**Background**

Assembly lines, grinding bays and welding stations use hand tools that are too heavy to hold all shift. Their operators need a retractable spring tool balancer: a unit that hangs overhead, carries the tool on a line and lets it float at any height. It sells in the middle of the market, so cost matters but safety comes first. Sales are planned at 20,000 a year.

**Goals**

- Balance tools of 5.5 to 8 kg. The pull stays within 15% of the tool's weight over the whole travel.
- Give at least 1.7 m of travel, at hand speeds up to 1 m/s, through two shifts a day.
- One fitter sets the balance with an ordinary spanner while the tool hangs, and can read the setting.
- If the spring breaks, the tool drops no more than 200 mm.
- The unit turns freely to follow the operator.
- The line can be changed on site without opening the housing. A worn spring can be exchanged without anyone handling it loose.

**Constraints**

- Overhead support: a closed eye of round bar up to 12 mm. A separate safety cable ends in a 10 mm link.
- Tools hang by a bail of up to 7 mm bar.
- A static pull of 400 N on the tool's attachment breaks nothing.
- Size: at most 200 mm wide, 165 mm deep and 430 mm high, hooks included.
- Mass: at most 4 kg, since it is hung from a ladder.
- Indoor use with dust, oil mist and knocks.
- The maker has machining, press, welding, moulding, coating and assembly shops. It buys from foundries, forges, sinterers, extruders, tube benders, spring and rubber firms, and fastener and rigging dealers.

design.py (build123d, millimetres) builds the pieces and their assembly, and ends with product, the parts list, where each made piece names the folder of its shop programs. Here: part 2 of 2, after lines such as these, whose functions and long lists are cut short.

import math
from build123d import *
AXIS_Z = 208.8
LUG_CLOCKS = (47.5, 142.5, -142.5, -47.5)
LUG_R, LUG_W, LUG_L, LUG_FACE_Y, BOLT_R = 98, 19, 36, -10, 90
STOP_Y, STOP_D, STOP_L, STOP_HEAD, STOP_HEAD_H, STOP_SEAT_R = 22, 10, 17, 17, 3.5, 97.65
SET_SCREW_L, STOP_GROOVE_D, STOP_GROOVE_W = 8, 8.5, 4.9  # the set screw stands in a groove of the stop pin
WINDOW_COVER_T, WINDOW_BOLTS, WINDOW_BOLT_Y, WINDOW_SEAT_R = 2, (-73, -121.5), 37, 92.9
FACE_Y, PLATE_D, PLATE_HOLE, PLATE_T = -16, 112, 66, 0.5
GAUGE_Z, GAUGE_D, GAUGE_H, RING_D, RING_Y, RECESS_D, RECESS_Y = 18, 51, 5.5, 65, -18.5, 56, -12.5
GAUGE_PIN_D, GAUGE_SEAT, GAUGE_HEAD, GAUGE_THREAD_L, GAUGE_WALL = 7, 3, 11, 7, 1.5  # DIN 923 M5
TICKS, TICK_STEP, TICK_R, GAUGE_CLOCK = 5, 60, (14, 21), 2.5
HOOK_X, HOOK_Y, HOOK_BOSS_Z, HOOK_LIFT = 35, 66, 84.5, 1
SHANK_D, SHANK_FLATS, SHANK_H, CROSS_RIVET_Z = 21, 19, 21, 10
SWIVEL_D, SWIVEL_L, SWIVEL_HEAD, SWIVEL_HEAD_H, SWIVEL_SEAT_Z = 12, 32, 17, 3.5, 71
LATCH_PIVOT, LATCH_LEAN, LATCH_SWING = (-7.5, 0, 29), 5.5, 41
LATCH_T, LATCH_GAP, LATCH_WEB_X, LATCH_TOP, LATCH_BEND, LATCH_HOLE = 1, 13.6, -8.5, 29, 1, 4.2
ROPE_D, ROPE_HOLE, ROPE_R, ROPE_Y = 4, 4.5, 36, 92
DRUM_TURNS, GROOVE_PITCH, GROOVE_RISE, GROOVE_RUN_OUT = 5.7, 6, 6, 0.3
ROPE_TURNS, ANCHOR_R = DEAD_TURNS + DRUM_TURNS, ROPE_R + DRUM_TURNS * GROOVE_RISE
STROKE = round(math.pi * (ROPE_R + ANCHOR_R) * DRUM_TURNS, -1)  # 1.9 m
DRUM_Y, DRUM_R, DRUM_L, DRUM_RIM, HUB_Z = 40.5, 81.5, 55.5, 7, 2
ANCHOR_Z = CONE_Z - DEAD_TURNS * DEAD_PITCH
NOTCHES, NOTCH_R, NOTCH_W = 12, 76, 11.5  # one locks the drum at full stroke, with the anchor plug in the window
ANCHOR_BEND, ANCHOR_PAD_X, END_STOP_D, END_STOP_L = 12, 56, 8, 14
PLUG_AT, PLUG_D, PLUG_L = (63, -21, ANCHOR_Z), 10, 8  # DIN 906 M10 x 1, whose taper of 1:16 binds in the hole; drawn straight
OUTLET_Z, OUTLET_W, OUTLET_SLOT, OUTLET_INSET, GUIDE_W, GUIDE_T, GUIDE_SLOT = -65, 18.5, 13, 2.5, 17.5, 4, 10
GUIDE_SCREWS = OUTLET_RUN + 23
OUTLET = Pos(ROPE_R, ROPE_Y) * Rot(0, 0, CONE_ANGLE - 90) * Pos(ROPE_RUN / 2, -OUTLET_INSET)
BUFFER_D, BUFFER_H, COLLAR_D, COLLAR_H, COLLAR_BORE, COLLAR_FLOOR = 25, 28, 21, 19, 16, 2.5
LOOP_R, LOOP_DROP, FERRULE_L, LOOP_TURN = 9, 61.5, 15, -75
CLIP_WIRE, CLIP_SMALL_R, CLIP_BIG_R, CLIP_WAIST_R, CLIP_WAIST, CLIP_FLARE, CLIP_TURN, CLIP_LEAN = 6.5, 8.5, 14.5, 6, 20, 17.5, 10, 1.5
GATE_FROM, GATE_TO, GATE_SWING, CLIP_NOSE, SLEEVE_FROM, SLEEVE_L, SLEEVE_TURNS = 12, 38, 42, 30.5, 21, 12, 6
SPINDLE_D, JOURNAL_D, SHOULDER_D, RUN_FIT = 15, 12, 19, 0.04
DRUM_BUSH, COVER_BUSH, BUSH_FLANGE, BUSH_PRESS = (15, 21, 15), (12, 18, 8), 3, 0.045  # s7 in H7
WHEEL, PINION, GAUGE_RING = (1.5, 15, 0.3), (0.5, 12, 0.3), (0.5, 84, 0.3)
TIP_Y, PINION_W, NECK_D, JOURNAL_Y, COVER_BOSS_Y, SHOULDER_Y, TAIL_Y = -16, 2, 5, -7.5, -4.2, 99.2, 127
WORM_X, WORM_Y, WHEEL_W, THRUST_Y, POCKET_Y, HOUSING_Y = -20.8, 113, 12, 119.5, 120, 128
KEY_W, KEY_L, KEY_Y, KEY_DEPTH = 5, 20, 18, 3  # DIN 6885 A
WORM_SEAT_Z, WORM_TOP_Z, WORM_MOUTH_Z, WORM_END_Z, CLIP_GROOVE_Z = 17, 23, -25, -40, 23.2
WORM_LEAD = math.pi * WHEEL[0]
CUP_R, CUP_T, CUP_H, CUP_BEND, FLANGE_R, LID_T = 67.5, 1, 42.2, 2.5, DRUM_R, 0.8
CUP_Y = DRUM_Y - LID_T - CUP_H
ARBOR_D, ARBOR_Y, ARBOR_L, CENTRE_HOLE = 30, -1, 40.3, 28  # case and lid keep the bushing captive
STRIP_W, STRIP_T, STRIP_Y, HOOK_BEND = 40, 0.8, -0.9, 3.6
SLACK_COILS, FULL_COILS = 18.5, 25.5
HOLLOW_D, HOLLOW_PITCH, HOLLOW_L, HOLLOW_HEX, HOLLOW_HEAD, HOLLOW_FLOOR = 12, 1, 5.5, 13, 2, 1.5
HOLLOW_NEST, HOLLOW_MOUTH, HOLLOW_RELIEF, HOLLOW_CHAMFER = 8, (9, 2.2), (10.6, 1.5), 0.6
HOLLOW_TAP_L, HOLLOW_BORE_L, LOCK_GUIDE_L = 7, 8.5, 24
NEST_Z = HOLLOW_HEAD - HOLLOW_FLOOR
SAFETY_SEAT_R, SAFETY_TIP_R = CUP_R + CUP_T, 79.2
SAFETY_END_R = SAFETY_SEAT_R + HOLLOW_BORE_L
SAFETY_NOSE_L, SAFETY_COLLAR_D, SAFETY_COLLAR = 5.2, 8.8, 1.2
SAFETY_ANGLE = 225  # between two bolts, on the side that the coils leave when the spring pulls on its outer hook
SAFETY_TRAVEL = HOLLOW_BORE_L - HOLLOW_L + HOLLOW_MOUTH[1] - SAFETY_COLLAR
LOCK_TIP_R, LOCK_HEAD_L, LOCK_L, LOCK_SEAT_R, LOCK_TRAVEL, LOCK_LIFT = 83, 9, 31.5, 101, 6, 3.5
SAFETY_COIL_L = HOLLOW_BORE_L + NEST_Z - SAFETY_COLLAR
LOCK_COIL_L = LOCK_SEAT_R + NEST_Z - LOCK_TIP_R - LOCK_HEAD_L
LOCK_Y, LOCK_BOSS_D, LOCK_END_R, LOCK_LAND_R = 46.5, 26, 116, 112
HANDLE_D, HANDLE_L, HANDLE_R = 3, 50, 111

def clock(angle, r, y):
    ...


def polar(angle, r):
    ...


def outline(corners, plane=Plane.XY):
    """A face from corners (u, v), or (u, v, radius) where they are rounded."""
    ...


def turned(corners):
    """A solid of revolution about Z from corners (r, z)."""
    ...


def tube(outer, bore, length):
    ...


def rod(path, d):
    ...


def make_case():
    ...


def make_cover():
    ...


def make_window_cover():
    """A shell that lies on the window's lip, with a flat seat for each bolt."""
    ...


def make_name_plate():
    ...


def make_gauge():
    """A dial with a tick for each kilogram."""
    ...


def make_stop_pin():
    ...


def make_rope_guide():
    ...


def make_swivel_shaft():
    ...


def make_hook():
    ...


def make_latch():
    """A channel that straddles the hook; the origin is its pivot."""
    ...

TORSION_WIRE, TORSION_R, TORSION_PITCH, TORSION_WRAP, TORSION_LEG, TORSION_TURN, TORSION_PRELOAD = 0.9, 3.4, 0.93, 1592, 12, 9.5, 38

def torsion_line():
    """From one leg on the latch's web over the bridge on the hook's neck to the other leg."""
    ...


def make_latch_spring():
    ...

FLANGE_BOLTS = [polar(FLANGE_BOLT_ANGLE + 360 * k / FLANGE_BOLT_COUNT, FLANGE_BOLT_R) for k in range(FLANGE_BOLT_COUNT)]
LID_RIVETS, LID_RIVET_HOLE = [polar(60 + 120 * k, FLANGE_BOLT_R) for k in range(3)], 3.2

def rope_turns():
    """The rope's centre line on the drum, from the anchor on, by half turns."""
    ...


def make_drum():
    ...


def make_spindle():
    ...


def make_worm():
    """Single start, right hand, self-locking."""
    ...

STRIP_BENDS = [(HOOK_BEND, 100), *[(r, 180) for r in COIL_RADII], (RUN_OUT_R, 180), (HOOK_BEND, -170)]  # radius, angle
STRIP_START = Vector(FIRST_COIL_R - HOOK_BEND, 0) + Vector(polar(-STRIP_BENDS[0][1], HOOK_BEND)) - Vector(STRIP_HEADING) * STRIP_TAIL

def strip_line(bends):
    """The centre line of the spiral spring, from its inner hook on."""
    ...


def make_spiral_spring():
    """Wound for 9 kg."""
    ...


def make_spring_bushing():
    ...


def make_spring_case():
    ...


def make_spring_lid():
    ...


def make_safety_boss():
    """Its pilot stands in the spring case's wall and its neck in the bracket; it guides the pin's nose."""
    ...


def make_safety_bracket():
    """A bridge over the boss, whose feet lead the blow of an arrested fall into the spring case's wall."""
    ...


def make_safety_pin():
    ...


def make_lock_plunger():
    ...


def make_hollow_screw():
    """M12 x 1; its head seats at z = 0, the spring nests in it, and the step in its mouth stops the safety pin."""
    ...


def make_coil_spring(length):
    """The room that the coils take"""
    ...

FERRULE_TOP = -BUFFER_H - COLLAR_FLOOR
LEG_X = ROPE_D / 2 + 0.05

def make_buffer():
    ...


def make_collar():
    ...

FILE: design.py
def make_wound_rope():
    turns = rope_turns()
    with BuildLine() as line:
        tail = Line((ANCHOR_PAD_X - END_STOP_L, -ANCHOR_BEND, ANCHOR_Z), (ANCHOR_R - ANCHOR_BEND, -ANCHOR_BEND, ANCHOR_Z))
        Spline(tail @ 1, turns @ 0, tangents=(tail % 1, turns % 0), tangent_scalars=(1.2, 1.2))
        add(turns)
    return rod(line.wire(), ROPE_D)


def make_end_stop():
    return tube(END_STOP_D, ROPE_D, END_STOP_L)


def loop_line(start, end):
    """The rope's eye, from one leg at height start round to the other at height end."""
    knee = FERRULE_TOP - FERRULE_L - 1.5
    reach = math.hypot(LEG_X, LOOP_DROP + knee)
    angle = math.degrees(math.acos(LEG_X / reach) - math.acos(LOOP_R / reach))
    x, z = Vector(polar(angle, LOOP_R)).X, polar(angle, LOOP_R)[1] - LOOP_DROP
    with BuildLine(Plane.XZ) as line:
        FilletPolyline((LEG_X, start), (LEG_X, knee), (x, z), radius=5)
        ThreePointArc((x, z), (0, -LOOP_DROP - LOOP_R), (-x, z))
        FilletPolyline((-x, z), (-LEG_X, knee), (-LEG_X, end), radius=5)
    return Wire(line.line.edges())


def make_rope_eye():
    return rod(loop_line(0, FERRULE_TOP - 0.5), ROPE_D)


def make_thimble():
    seat = Wire(loop_line(0, 0).edges().sort_by(Axis.Z)[:3])
    with BuildPart() as thimble:
        with BuildSketch(Plane((0, 0, -LOOP_DROP - LOOP_R), x_dir=(0, 0, 1), z_dir=(1, 0, 0))):
            Circle(ROPE_D / 2 + 0.8)
            Circle(ROPE_D / 2, mode=Mode.SUBTRACT)
            split(bisect_by=Plane.YZ.offset(-0.5))
        sweep(path=seat.trim(0.04, 0.96))
    return thimble.part


def make_ferrule():
    with BuildPart() as ferrule:
        with BuildSketch():
            SlotCenterToCenter(2 * LEG_X, 7)
            with GridLocations(2 * LEG_X, 0, 2, 1):
                Circle(ROPE_D / 2, mode=Mode.SUBTRACT)
        extrude(amount=-FERRULE_L)
    return ferrule.part


def make_carabiner():
    """Pear-shaped, with a screw gate that opens 8 wide; the origin is the centre of the narrow end, the gate runs down its left side."""
    with BuildLine(Plane.XZ) as line:
        last = Line((-CLIP_SMALL_R, -GATE_FROM - 2.5), (-CLIP_SMALL_R, 0))
        last = JernArc(last @ 1, last % 1, CLIP_SMALL_R, -180 - CLIP_WAIST)
        last = JernArc(last @ 1, last % 1, CLIP_WAIST_R, CLIP_WAIST + CLIP_FLARE)
        spread = CLIP_BIG_R + polar(CLIP_FLARE, CLIP_BIG_R)[0] - CLIP_SMALL_R - (last @ 1).X
        last = Line(last @ 1, last @ 1 + (last % 1) * spread / (last % 1).X)
        last = JernArc(last @ 1, last % 1, CLIP_BIG_R, -180 - CLIP_FLARE)
        Line(last @ 1, (-CLIP_SMALL_R, -CLIP_NOSE))
    with BuildPart() as body:
        add(rod(Wire(line.line.edges()), CLIP_WIRE))
        with Locations(*[(-CLIP_SMALL_R, s * 3.6, -(GATE_FROM + GATE_TO - 4) / 2) for s in (-1, 1)]):  # both ends are flat tongues
            Box(10, 5, GATE_TO - GATE_FROM + 5, mode=Mode.SUBTRACT)
        with Locations((-CLIP_SMALL_R, 0, -GATE_FROM)):
            Cylinder(1.3, 10, rotation=(90, 0, 0), mode=Mode.SUBTRACT)
        bevel = Pos(-CLIP_SMALL_R, 0, -CLIP_NOSE) * outline([(-2.5, 1), (4, -5.5), (4, 1)], Plane.XZ)
        extrude(bevel, CLIP_WIRE, both=True, mode=Mode.SUBTRACT)
    return body.part


def make_carabiner_gate():
    length = GATE_TO - GATE_FROM
    with BuildPart() as gate:
        add(turned([(0, -length), (CLIP_WIRE / 2, -length, 1), (CLIP_WIRE / 2, 3.5, 2), (0, 3.5)]))
        with Locations((0, 0, 3), (0, 0, -length)):
            Box(10, 2.5, 18, mode=Mode.SUBTRACT)
        Cylinder(1.25, CLIP_WIRE + 0.5, rotation=(90, 0, 0))
    return gate.part


def make_carabiner_sleeve():
    with BuildPart() as sleeve:
        add(tube(10.5, CLIP_WIRE, SLEEVE_L))
        chamfer(sleeve.edges().filter_by(GeomType.CIRCLE).group_by(SortBy.RADIUS)[-1], 0.8)
        with PolarLocations(5.35, 24):  # knurl
            Box(0.5, 0.5, 2 * SLEEVE_L, rotation=(0, 0, 45), mode=Mode.SUBTRACT)
    return sleeve.part


# Standard parts


def make_hex_bolt(d, length, flats, head):
    with BuildPart() as bolt:
        with BuildSketch():
            RegularPolygon(flats / 2, 6, major_radius=False)
        extrude(amount=head)
        add(turned([(0, 0), (flats, 0), (flats, head - 0.29 * flats), (flats / 2 - 0.2, head), (0, head)]), mode=Mode.INTERSECT)
        add(turned([(0, -length), (d / 2 - 0.6, -length), (d / 2, 0.6 - length), (d / 2, 0), (0, 0)]))
    return bolt.part


def make_socket_screw(d, length, key, head=None):
    """A set screw or plug, or with head a countersunk screw."""
    top = [(d / 2, (d - head) / 2), (head / 2, 0)] if head else [(d / 2, 0)]
    with BuildPart() as screw:
        add(turned([(0, -length), (0.35 * d, -length), (d / 2, 0.15 * d - length), *top, (0, 0)]))
        with BuildSketch():
            RegularPolygon(key / 2, 6, major_radius=False)
        extrude(amount=-0.9 * key, mode=Mode.SUBTRACT)
    return screw.part


def make_gauge_screw():
    """The shoulder seats at z = 0 and leaves the gauge free."""
    top = GAUGE_SEAT + 2.7
    with BuildPart() as screw:
        add(turned([(0, -GAUGE_THREAD_L), (2.5, -GAUGE_THREAD_L), (2.5, 0), (GAUGE_PIN_D / 2, 0), (GAUGE_PIN_D / 2, GAUGE_SEAT),
                    (GAUGE_HEAD / 2, GAUGE_SEAT), (GAUGE_HEAD / 2, top, 1.5), (0, top)]))
        with Locations((0, 0, top)):
            Box(2 * GAUGE_HEAD, 1.2, 2.8, mode=Mode.SUBTRACT)
    return screw.part


def make_spring_washer(bore, outer, thick):
    with BuildPart() as washer:
        add(tube(outer, bore, thick))
        with Locations(Location((outer / 2, 0, thick / 2), (30, 0, 0))):
            Box(outer / 2, 0.4, 4 * thick, mode=Mode.SUBTRACT)
    return washer.part


def make_rivet(d, grip):
    with BuildPart() as rivet:
        with BuildSketch(Plane.XZ):
            with BuildLine():
                Polyline((0.875 * d, 0), (d / 2, 0), (d / 2, -grip), (0.875 * d, -grip))
                TangentArc((0, 0.6 * d), (0.875 * d, 0), tangent=(1, 0))
                TangentArc((0, -grip - 0.6 * d), (0.875 * d, -grip), tangent=(1, 0))
                Line((0, 0.6 * d), (0, -grip - 0.6 * d))
            make_face()
        revolve()
    return rivet.part


def make_latch_rivet():
    """Semi-tubular, as set: its hollow tip rolls over without closing the latch's cheeks."""
    end = -LATCH_GAP - 2 * LATCH_T
    return turned([(0, 1.2), (1.5, 1.1, 4), (3.5, 0.3), (3.5, 0), (2, 0), (2, end), (3, end), (3, end - 0.9, 0.7), (1.4, end - 0.9, 0.7), (1.4, end + 0.2), (0, end + 0.8)])


def make_bush(bore, outer, length):
    low, outer = BUSH_FLANGE - length, outer + BUSH_PRESS
    return turned([(bore / 2, low + 0.4), (bore / 2 + 0.4, low), (outer / 2 - 0.4, low), (outer / 2, low + 0.4), (outer / 2, 0), (outer / 2 + BUSH_FLANGE, 0),
                   (outer / 2 + BUSH_FLANGE, BUSH_FLANGE), (bore / 2 + 0.4, BUSH_FLANGE), (bore / 2, BUSH_FLANGE - 0.4)])


def make_key():
    with BuildPart() as key:
        with BuildSketch():
            SlotOverall(KEY_L, KEY_W)
        extrude(amount=KEY_W)
    return key.part


def make_e_clip():
    with BuildPart() as clip:
        add(tube(12, 6, 0.7))
        with Locations((5, 0)):
            Box(10, 5.2, 2, mode=Mode.SUBTRACT)
    return clip.part


if __name__ == "__main__":
    unit = Pos(0, 0, AXIS_Z)

    def rearward(y):
        return unit * Pos(0, y, 0) * Rot(-90, 0, 0)

    def forward(x, y, z):
        return unit * Pos(x, y, z) * Rot(90, 0, 0)

    def point(place, *at):
        return list((place * Pos(Vector(*at))).position)

    drum_turn = Rot(0, 0, -360 * ROPE_TURNS)
    drum = rearward(DRUM_Y) * drum_turn
    cup = rearward(CUP_Y) * drum_turn * Rot(0, 0, 360 * FULL_COILS)
    spindle = rearward(0) * drum_turn
    strip = spindle * Pos(0, 0, STRIP_Y + STRIP_W / 2)
    safety = cup * Pos(0, 0, STOP_Y - CUP_Y) * Rot(0, 0, SAFETY_ANGLE) * Rot(0, 90, 0)
    lock = unit * Pos(0, LOCK_Y, 0) * Rot(0, 180, 0)
    worm = unit * Pos(WORM_X, WORM_Y, 0)
    gauge = forward(0, RECESS_Y, GAUGE_Z)
    hook = unit * Pos(HOOK_X, HOOK_Y, HOOK_BOSS_Z + HOOK_LIFT)
    latch = hook * Pos(LATCH_PIVOT) * Rot(0, LATCH_LEAN, 0)
    torsion = latch * Rot(-90, 0, TORSION_TURN)
    guide = unit * OUTLET * Pos(0, 0, OUTLET_Z) * Rot(180, 0, 0)
    rope = unit * Pos(ROPE_R, ROPE_Y, OUTLET_Z - GUIDE_T)
    loop = rope * Rot(0, 0, LOOP_TURN) * Pos(-LEG_X, 0, 0)
    clip = loop * Pos(0, 0, -LOOP_DROP - LOOP_R + ROPE_D / 2 + 0.8 + CLIP_WIRE / 2) * Rot(0, 0, CLIP_TURN - LOOP_TURN) * Pos(0, 0, -CLIP_SMALL_R) * Rot(0, CLIP_LEAN, 0)
    gate = clip * Pos(-CLIP_SMALL_R, 0, -GATE_FROM)

    cover_bolt, cover_washer = make_hex_bolt(6, 25, 10, 4), make_spring_washer(6.8, 11.8, 1.6)
    drum_bolt, drum_washer = make_hex_bolt(5, 10, 8, 3.5), make_spring_washer(5.6, 9.2, 1.2)
    window_bolt = make_hex_bolt(4, 8, 7, 2.8)
    stop_pin, set_screw, guide_screw = make_stop_pin(), make_socket_screw(5, SET_SCREW_L, 2.5), make_socket_screw(4, 12, 2.5, 8.96)
    drum_bush, hollow_screw, lid_rivet = make_bush(*DRUM_BUSH), make_hollow_screw(), make_rivet(3, CUP_T + LID_T)

    assembly = Compound(children=[
        unit * make_case(),  # Case-1
        unit * make_cover(),  # Cover-1
        rearward(COVER_BOSS_Y) * make_bush(*COVER_BUSH),  # Cover bush-1
        *[forward(*clock(a, BOLT_R, LUG_FACE_Y)) * cover_washer for a in LUG_CLOCKS],  # Cover washer
        *[forward(*clock(a, BOLT_R, LUG_FACE_Y - 1.6)) * cover_bolt for a in LUG_CLOCKS],  # Cover bolt
        forward(0, FACE_Y, 0) * make_name_plate(),  # Name plate-1
        unit * make_window_cover(),  # Window cover-1
        *[unit * Rot(0, a, 0) * Pos(0, WINDOW_BOLT_Y, WINDOW_SEAT_R) * window_bolt for a in WINDOW_BOLTS],  # Window bolt
        gauge * Rot(0, 0, -GAUGE_CLOCK) * make_gauge(),  # Gauge-1
        gauge * Rot(0, 0, 90) * make_gauge_screw(),  # Gauge screw-1
        *[unit * Rot(0, a, 0) * Pos(0, STOP_Y, STOP_SEAT_R) * stop_pin for a in LUG_CLOCKS],  # Stop pin
        *[unit * Pos(clock(a, BOLT_R, STOP_Y + STOP_GROOVE_D / 2 + SET_SCREW_L)) * Rot(-90, 0, 0) * set_screw for a in LUG_CLOCKS],  # Set screw
        guide * make_rope_guide(),  # Rope guide-1
        *[guide * Pos(s * GUIDE_SCREWS / 2, 0, GUIDE_T - 0.12) * guide_screw for s in (-1, 1)],  # Guide screw
        hook * make_hook(),  # Hook-1
        unit * Pos(HOOK_X, HOOK_Y, SWIVEL_SEAT_Z) * Rot(0, 180, 0) * make_swivel_shaft(),  # Swivel shaft-1
        hook * Pos(0, -SHANK_FLATS / 2, CROSS_RIVET_Z) * Rot(90, 0, 0) * make_rivet(5, SHANK_FLATS),  # Hook rivet-1
        latch * make_latch(),  # Latch-1
        latch * Pos(0, -LATCH_GAP / 2 - LATCH_T, 0) * Rot(90, 0, 0) * make_latch_rivet(),  # Latch rivet-1
        torsion * make_latch_spring(),  # Latch spring-1
        spindle * make_spindle(),  # Spindle-1
        spindle * Pos(KEY_DEPTH - SPINDLE_D / 2, 0, KEY_Y) * Rot(0, -90, 0) * make_key(),  # Key-1
        spindle * Pos(0, 0, ARBOR_Y) * make_spring_bushing(),  # Spring bushing-1
        worm * make_worm(),  # Worm-1
        worm * Pos(0, 0, WORM_SEAT_Z - 1) * tube(14, 8, 1),  # Thrust washer-1
        worm * Pos(0, 0, CLIP_GROOVE_Z) * make_e_clip(),  # Worm clip-1
        drum * make_drum(),  # Drum-1
        drum * Pos(0, 0, HUB_Z) * Rot(180, 0, 0) * drum_bush,  # Drum bush-1
        drum * Pos(0, 0, DRUM_L) * drum_bush,  # Drum bush-2
        strip * make_spiral_spring(),  # Spiral spring-1
        cup * make_spring_case(),  # Spring case-1
        cup * Pos(0, 0, CUP_H) * make_spring_lid(),  # Spring lid-1
        *[cup * Pos(x, y, CUP_H + LID_T) * lid_rivet for x, y in LID_RIVETS],  # Lid rivet
        *[cup * Pos(x, y, CUP_H - CUP_T) * Rot(180, 0, 0) * drum_washer for x, y in FLANGE_BOLTS],  # Drum washer
        *[cup * Pos(x, y, CUP_H - CUP_T - 1.2) * Rot(180, 0, 0) * drum_bolt for x, y in FLANGE_BOLTS],  # Drum bolt
        safety * Pos(0, 0, SAFETY_SEAT_R) * make_safety_boss(),  # Safety boss-1
        safety * Pos(0, 0, SAFETY_SEAT_R) * make_safety_bracket(),  # Safety bracket-1
        safety * Pos(0, 0, SAFETY_SEAT_R) * make_safety_pin(),  # Safety pin-1
        safety * Pos(0, 0, SAFETY_SEAT_R + SAFETY_COLLAR) * make_coil_spring(SAFETY_COIL_L),  # Safety spring-1
        safety * Pos(0, 0, SAFETY_END_R) * hollow_screw,  # Hollow screw-1
        lock * Pos(0, 0, LOCK_TIP_R) * make_lock_plunger(),  # Lock plunger-1
        lock * Pos(0, 0, LOCK_TIP_R + LOCK_HEAD_L) * make_coil_spring(LOCK_COIL_L),  # Lock spring-1
        lock * Pos(0, 0, LOCK_SEAT_R) * hollow_screw,  # Hollow screw-2
        rearward(LOCK_Y - HANDLE_L / 2) * Pos(0, HANDLE_R, 0) * tube(HANDLE_D, 1.8, HANDLE_L),  # Lock handle-1
        drum * make_wound_rope(),  # Wound rope-1
        drum * Pos(ANCHOR_PAD_X, -ANCHOR_BEND, ANCHOR_Z) * Rot(0, -90, 0) * make_end_stop(),  # End stop-1
        drum * Pos(PLUG_AT) * Rot(0, 90, 0) * make_socket_screw(PLUG_D, PLUG_L, 5),  # Anchor plug-1
        rope * Pos(0, 0, -BUFFER_H) * make_buffer(),  # Buffer-1
        rope * Pos(0, 0, -BUFFER_H - COLLAR_H) * make_collar(),  # Collar-1
        loop * make_rope_eye(),  # Rope eye-1
        loop * Pos(0, 0, FERRULE_TOP) * make_ferrule(),  # Ferrule-1
        loop * make_thimble(),  # Thimble-1
        clip * make_carabiner(),  # Carabiner-1
        gate * make_carabiner_gate(),  # Carabiner gate-1
        clip * Pos(-CLIP_SMALL_R, 0, -SLEEVE_FROM - SLEEVE_L) * make_carabiner_sleeve(),  # Carabiner sleeve-1
    ])

    X, Y, Z = [1, 0, 0], [0, 1, 0], [0, 0, 1]
    FRONT, DOWN = [0, -1, 0], [0, 0, -1]
    YELLOW, BLACK, ZINC = "#fbb90f paint", "blackened steel", "zinc steel"
    ROPE, CARABINER = "steel wire rope 4 mm, 7 x 19, galvanised, 9 kN", "screw-gate carabiner 80 x 6.5, zinc steel, 120 kg"

    RATED_N = 88
    notch_turn = (90 + 360 * ROPE_TURNS) % (360 / NOTCHES)

    def made(folder, material, finish, **more):
        return {"folder": folder, "material": material, "finish": finish, **more}

    def thread(male, d, pitch, start, end, **more):
        return [{"male": male, "d": d, "pitch": pitch, "from": start, "to": end, **more}]

    def bought(name, material, finish, **more):
        return {"bought": name, "material": material, "finish": finish, **more}

    def copies(name, count):
        return [f"{name}-{k + 1}" for k in range(count)]

    def way(place, *direction):
        return list((place * Pos(*direction)).position - place.position)

    def put(names, direction, travel):
        return {"put": [names] if isinstance(names, str) else names, "from": list(direction), "travel": travel}

    product = {
        "name": "Spring tool balancer, 5 to 9 kg",
        "yearly": 20000,
        "pieces": {
            "Case": made("case", "aluminium A380", YELLOW,
                         threads=thread(False, HOLLOW_D, HOLLOW_PITCH, [0, LOCK_Y, -LOCK_SEAT_R], [0, LOCK_Y, HOLLOW_TAP_L - LOCK_SEAT_R])),
            "Cover": made("cover", "aluminium A380", YELLOW, threads=thread(False, 5, 0.8, [0, RECESS_Y, GAUGE_Z], [0, RECESS_Y + GAUGE_THREAD_L, GAUGE_Z])),
            "Name plate": made("name_plate", "aluminium 1050-H14", "#dcdcdc paint"),
            "Window cover": made("window_cover", "acetal (POM)", "black plastic"),
            "Gauge": made("gauge", "acetal (POM)", "#2f8457 plastic"),
            "Stop pin": made("stop_pin", "bolt steel 23MnB4", BLACK),
            "Rope guide": made("rope_guide", "acetal (POM)", "white plastic"),
            "Hook": made("hook", "steel C45", YELLOW),
            "Swivel shaft": made("swivel_shaft", "bolt steel 23MnB4", ZINC),
            "Latch": made("latch", "steel DC01", YELLOW),
            "Latch spring": made("latch_spring", "stainless spring steel 301", "stainless steel", flexible=True),
            "Spindle": made("spindle", "alloy steel 42CrMo4", "steel"),
            "Spring bushing": made("spring_bushing", "sintered steel", "steel"),
            "Worm": made("worm", "alloy steel 42CrMo4", BLACK),
            "Drum": made("drum", "aluminium A380", "aluminium"),
            "Spiral spring": made("spiral_spring", "spring steel", "spring steel"),
            "Spring case": made("spring_case", "steel DC01", ZINC),
            "Spring lid": made("spring_lid", "galvanised steel DX51D", ZINC),
            "Safety boss": made("safety_boss", "mild steel S235", ZINC,
                                threads=thread(False, HOLLOW_D, HOLLOW_PITCH, [0, 0, HOLLOW_BORE_L], [0, 0, HOLLOW_BORE_L - HOLLOW_TAP_L])),
            "Safety bracket": made("safety_bracket", "steel DC01", ZINC),
            "Safety pin": made("safety_pin", "bolt steel 23MnB4", BLACK),
            "Safety spring": made("safety_spring", "spring steel", "spring steel"),
            "Hollow screw": made("hollow_screw", "free-cutting steel 11SMnPb30", ZINC,
                                 threads=thread(True, HOLLOW_D, HOLLOW_PITCH, [0, 0, -HOLLOW_RELIEF[1]], [0, 0, -HOLLOW_L])),
            "Lock plunger": made("lock_plunger", "cold-heading steel C10C", ZINC),
            "Lock spring": made("lock_spring", "spring steel", "spring steel"),
            "Buffer": made("buffer", "rubber NBR", "black rubber"),
            "Collar": made("collar", "aluminium 6061-T4", "aluminium"),
            "Cover bolt": {"bought": "ISO4017 M6x25", "finish": BLACK},
            "Window bolt": {"bought": "ISO4017 M4x8", "finish": BLACK},
            "Drum bolt": {"bought": "ISO4017 M5x10"},
            "Set screw": {"bought": "ISO4026 M5x8", "finish": BLACK},
            "Guide screw": {"bought": "ISO10642 M4x12"},
            "Hook rivet": {"bought": "RIVET 5x19", "finish": YELLOW},
            "Lid rivet": {"bought": "RIVET 3x1.8"},
            "Worm clip": {"bought": "DIN6799 6"},
            "Latch rivet": bought("semi-tubular rivet 4 x 18, oval head, steel, grips 15.6", ZINC, YELLOW, set=True),
            "Gauge screw": bought("slotted shoulder screw DIN 923 M5 x 3, steel", "steel", BLACK, threads=thread(True, 5, 0.8, [0, 0, 0], [0, 0, -GAUGE_THREAD_L])),
            "Anchor plug": bought("taper screw plug DIN906 M10x1, steel, hexagon socket 5", "mild steel S235", BLACK,
                                  threads=thread(True, PLUG_D, 1, [0, 0, 0], [0, 0, -PLUG_L])),
            "Cover washer": bought("spring lock washer M6, DIN 127 B, 6.1 x 11.8 x 1.6", ZINC, ZINC),
            "Drum washer": bought("spring lock washer M5, DIN 127 B, 5.1 x 9.2 x 1.2", ZINC, ZINC),
            "Thrust washer": bought("shim ring 8 x 14 x 1, steel, DIN 988", "steel", "steel"),
            "Cover bush": bought("flanged sintered bush 12 x 18 x 8, flange 24 x 3", "sintered bronze", "bronze"),
            "Drum bush": bought("flanged sintered bush 15 x 21 x 15, flange 27 x 3", "sintered bronze", "bronze"),
            "Key": bought("parallel key DIN6885 A 5 x 5 x 20, steel C45", "steel C45", "steel"),
            "Lock handle": bought("slotted spring pin ISO 8752 3 x 50", "spring steel", BLACK),
            "Wound rope": bought(ROPE, "steel wire rope", ZINC, grams=160),
            "Rope eye": bought(ROPE, "steel wire rope", ZINC, grams=8),
            "End stop": bought("swage stop 8 x 14 for 4 mm wire rope, steel", "steel", ZINC),
            "Ferrule": bought("ferrule EN 13411-3 for 4 mm wire rope", "aluminium", "aluminium"),
            "Thimble": bought("thimble DIN 6899 for 4 mm wire rope", "steel", ZINC),
            "Carabiner": bought(CARABINER, "steel", "chrome"),
            "Carabiner gate": bought(CARABINER, "steel", "chrome", threads=thread(True, CLIP_WIRE, 1, [0, 0, -2], [0, 0, -22])),
            "Carabiner sleeve": bought(CARABINER, "steel", ZINC, threads=thread(False, CLIP_WIRE, 1, [0, 0, 0], [0, 0, SLEEVE_L])),
        },
        "bodies": {
            "case": ["Case-1"],
            "hook": ["Hook-1", "Swivel shaft-1", "Hook rivet-1", "Latch spring-1"],
            "latch": ["Latch-1", "Latch rivet-1"],
            "worm": ["Worm-1", "Worm clip-1"],
            "spindle": ["Spindle-1", "Key-1", "Spring bushing-1"],
            "gauge": ["Gauge-1"],
            "drum": ["Drum-1", *copies("Drum bush", 2), "Spring case-1", "Spring lid-1", "Spiral spring-1", *copies("Drum washer", 6), *copies("Drum bolt", 6),
                     *copies("Lid rivet", 3), "Safety boss-1", "Safety bracket-1", "Safety spring-1", "Hollow screw-1",
                     "Wound rope-1", "End stop-1", "Anchor plug-1"],
            "safety pin": ["Safety pin-1"],
            "plunger": ["Lock plunger-1", "Lock handle-1"],
            "rope end": ["Rope eye-1", "Buffer-1", "Collar-1", "Ferrule-1", "Thimble-1", "Carabiner-1"],
            "gate": ["Carabiner gate-1"],
            "sleeve": ["Carabiner sleeve-1"],
        },
        "joins": [
            # Hollow screws, set screws, guide screws, window bolts and gauge screw also get thread-locking compound
            ["Cover bush-1", "Cover-1", "press"], ["Drum bush-1", "Drum-1", "press"], ["Drum bush-2", "Drum-1", "press"],
            ["Name plate-1", "Cover-1", "glue"], ["Lock handle-1", "Lock plunger-1", "press"],
            ["Latch rivet-1", "Latch-1", "stake"],
            ["Safety boss-1", "Safety bracket-1", "weld"], ["Safety bracket-1", "Spring case-1", "weld"],  # projection weld; two spot welds a foot
            ["Wound rope-1", "Drum-1", "linked"],  # held by its end stop behind the drum's keyhole
            ["End stop-1", "Wound rope-1", "crimp"], ["Ferrule-1", "Rope eye-1", "crimp"],
            ["Rope eye-1", "Thimble-1", "tie"],  # laid round the thimble and closed by the ferrule
            ["Buffer-1", "Rope eye-1", "press"], ["Carabiner-1", "Thimble-1", "linked"],
        ],
        "joints": [
            {"name": "swivel", "type": "hinge", "on": "case", "moves": "hook", "at": point(hook), "axis": Z},
            {"name": "latch", "type": "hinge", "on": "hook", "moves": "latch", "at": point(latch), "axis": Y, "range": [0, LATCH_SWING]},
            {"name": "worm", "type": "hinge", "on": "case", "moves": "worm", "at": point(worm), "axis": Z,
             "range": [360 * WHEEL[1] * (SLACK_COILS - FULL_COILS), 0], "holds_by": ["Worm-1", "Spindle-1"]},
            {"name": "spindle", "type": "hinge", "on": "case", "moves": "spindle", "at": point(spindle), "axis": Y},
            {"name": "gauge", "type": "hinge", "on": "case", "moves": "gauge", "at": point(gauge), "axis": Y},
            # The range is the rated stroke; past it the pull rises on the dead turns, which pay out for changing the rope
            {"name": "drum", "type": "hinge", "on": "case", "moves": "drum", "at": point(drum), "axis": Y, "range": [0, 360 * DRUM_TURNS]},
            {"name": "rope", "type": "cord", "on": "case", "moves": "rope end", "at": point(rope, 0, 0, GUIDE_T), "axis": DOWN, "range": [0, STROKE]},
            {"name": "arrest", "type": "slide", "on": "drum", "moves": "safety pin", "at": point(safety, 0, 0, SAFETY_SEAT_R), "axis": way(safety, *Z),
             "range": [0, SAFETY_TRAVEL]},
            {"name": "lock", "type": "turn-slide", "on": "case", "moves": "plunger", "at": point(lock, 0, 0, HANDLE_R), "axis": DOWN,
             "range": {"slide": [-LOCK_TRAVEL, LOCK_LIFT], "turn": [0, 90]},
             "after": {"lock.slide": LOCK_LIFT, "lock.turn": 90, "drum": notch_turn}},
            {"name": "gate", "type": "hinge", "on": "rope end", "moves": "gate", "at": point(gate), "axis": way(gate, *FRONT), "range": [0, GATE_SWING],
             "after": {"sleeve": 360 * SLEEVE_TURNS}},
            {"name": "sleeve", "type": "screw", "on": "gate", "moves": "sleeve", "at": point(gate), "axis": way(gate, *Z), "pitch": 1, "range": [0, 360 * SLEEVE_TURNS]},
        ],
        "stops": [
            {"joint": "rope", "at": 0, "between": ["Buffer-1", "Rope guide-1"]},
            {"joint": "latch", "at": 0, "between": ["Latch-1", "Hook-1"]},
            {"joint": "arrest", "at": 0, "between": ["Safety pin-1", "Safety boss-1"]},
            {"joint": "arrest", "at": SAFETY_TRAVEL, "between": ["Safety pin-1", "Hollow screw-1"]},
        ],
        "couples": [
            {"follows": "spindle", "drive": "worm", "ratio": -1 / WHEEL[1], "between": ["Spindle-1", "Worm-1"]},
            {"follows": "gauge", "drive": "spindle", "ratio": PINION[1] / GAUGE_RING[1], "between": ["Gauge-1", "Spindle-1"]},
            {"follows": "rope", "drive": "drum", "ratio": STROKE / DRUM_TURNS / 360, "drum": "Drum-1"},  # the mean of 0.63 to 1.23 mm a degree
        ],
        "springs": [
            {"copy": "Spiral spring-1", "from": ["spindle", point(strip, STRIP_START)], "to": ["drum", point(strip, strip_line(STRIP_BENDS) @ 1)]},
            {"copy": "Latch spring-1", "from": ["hook", point(torsion, TORSION_R, -TORSION_LEG, 0)], "to": ["latch", point(torsion, torsion_line() @ 1)]},
            {"copy": "Safety spring-1", "from": ["drum", point(safety, 0, 0, SAFETY_END_R + NEST_Z)],
             "to": ["safety pin", point(safety, 0, 0, SAFETY_SEAT_R + SAFETY_COLLAR)]},
            {"copy": "Lock spring-1", "from": ["case", point(lock, 0, 0, LOCK_SEAT_R + NEST_Z)],
             "to": ["plunger", point(lock, 0, 0, LOCK_TIP_R + LOCK_HEAD_L)]},
        ],
        "cables": [{"d": ROPE_D, "finish": ZINC, "through": [
            ["case", point(unit, ROPE_R, ROPE_Y, 0), DOWN], ["case", point(rope, 0, 0, GUIDE_T), DOWN], ["rope end", point(rope, 0, 0, FERRULE_TOP), DOWN]]}],
        "order": [
            {"group": "welded case", "steps": [{"put": ["Spring case-1"]}, *[put(name, way(safety, *Z), 20) for name in ("Safety boss-1", "Safety bracket-1")]]},
            {"put": ["Case-1"]},
            {"put": ["Swivel shaft-1"], "path": [[0, 0, -SWIVEL_L - 1], [0, -90, 0]]},
            {"group": "hook", "steps": [{"put": ["Hook-1"]}, put("Latch spring-1", [-1, 0, 0], 25),
                                        {"put": ["Latch-1"], "turn": {"at": point(latch), "axis": Y, "angle": 35}, "path": [[-8, 0, 0], [-30, 0, -20]]}, put("Latch rivet-1", FRONT, 25)]},
            put("@hook", Z, 30), put("Hook rivet-1", Y, 30),
            put("Lock plunger-1", DOWN, 40), put("Lock spring-1", DOWN, 30), put("Hollow screw-2", DOWN, 30), put("Lock handle-1", FRONT, 50),
            # Spiral spring, worm, wheel and swivel shaft get lithium grease with MoS2 as they go in
            {"group": "cartridge", "steps": [
                {"put": ["@welded case"]}, put("Spiral spring-1", Y, 45), put("Spring bushing-1", Y, 45), put("Spring lid-1", Y, 20), put(copies("Lid rivet", 3), Y, 15),
                *[put(name, way(safety, *Z), 30) for name in ("Safety pin-1", "Safety spring-1", "Hollow screw-1")]]},
            {"group": "drum", "steps": [
                {"put": ["Drum-1"]}, put("Drum bush-1", FRONT, 25), put("Drum bush-2", Y, 25),
                # The end stop is already swaged on when it goes in through the plug's hole
                {"put": ["End stop-1"], "path": [way(drum, 0, PLUG_AT[1] + ANCHOR_BEND, 0), way(drum, 45, 0, 0)]},
                put("Anchor plug-1", way(drum, *X), 30), {"put": ["Wound rope-1"], "in_place": "wound"},
                put("Spindle-1", Y, 125), put("Key-1", way(spindle, -1, 0, 0), 20),
                put("@cartridge", FRONT, 60),
                put(copies("Drum washer", 6), FRONT, 50), put(copies("Drum bolt", 6), FRONT, 50)]},
            put("@drum", FRONT, 140),
            *[put(f"Stop pin-{k + 1}", clock(a, 1, 0), 25) for k, a in enumerate(LUG_CLOCKS)], put(copies("Set screw", 4), Y, 20),
            {"group": "cover", "steps": [{"put": ["Cover-1"]}, put("Cover bush-1", Y, 20), put("Name plate-1", FRONT, 10)]},
            put("@cover", FRONT, 30), put(copies("Cover washer", 4), FRONT, 15), put(copies("Cover bolt", 4), FRONT, 35),
            put("Thrust washer-1", DOWN, 50), {**put("Worm-1", DOWN, 55), "lead": WORM_LEAD, "at": point(worm)}, put("Worm clip-1", [-1, 0, 0], 20),
            put("Window cover-1", [-1, 0, 0], 30), *[put(f"Window bolt-{k + 1}", clock(a, 1, 0), 20) for k, a in enumerate(WINDOW_BOLTS)],
            put("Rope guide-1", DOWN, 20), put(copies("Guide screw", 2), DOWN, 20),
            # Buffer, collar and ferrule are threaded onto the hanging rope before its eye is closed
            {"group": "rope end", "steps": [
                {"put": ["Carabiner-1", "Carabiner gate-1", "Carabiner sleeve-1"]}, {"put": ["Thimble-1"], "along": "Carabiner-1"}, {"put": ["Rope eye-1"], "in_place": "tied"},
                put("Ferrule-1", Z, 50), put("Collar-1", Z, 50), put("Buffer-1", Z, 30)]},
            put("@rope end", DOWN, 30), put("Gauge-1", FRONT, 15), put("Gauge screw-1", FRONT, 20),
        ],
        "show": [
            {"move": {"drum": 360}, "seconds": 1.5}, {"move": {"drum": 0}, "seconds": 1.5},
            {"move": {"worm": -50 * 360, "latch": LATCH_SWING}, "seconds": 1.5}, {"move": {"latch": 0, "swivel": 360}, "seconds": 1.5},
        ],
        "stands": False,
        "mounted": ["Hook-1"],
        "carries": [{"on": ["Carabiner-1"], "newtons": RATED_N}],
        "spec": {
            "size": [183, 146, 383], "grams": 4500,
            "mates": [["Hook-1", "hook seat 24, opening 15"], ["Case-1", "backup eye 13"], ["Carabiner-1", "carabiner 80 x 6.5, opening 8"], ["Worm-1", "spanner hexagon 14"]],
            "work": [{"drive": "drum", "by": "spring", "out": "rope", "travel": STROKE, "newtons": RATED_N}],
            # The proof load of five times the rating draws all the rope out, which leaves 7 to 7.5 N m on the spindle
            "loads": [{"on": "Carabiner-1", "newtons": 5 * RATED_N, "way": DOWN}, {"on": "End stop-1", "newtons": 5 * RATED_N, "way": way(drum, *X)},
                      {"joint": "spindle", "newton_metres": 7.5}],
        },
    }
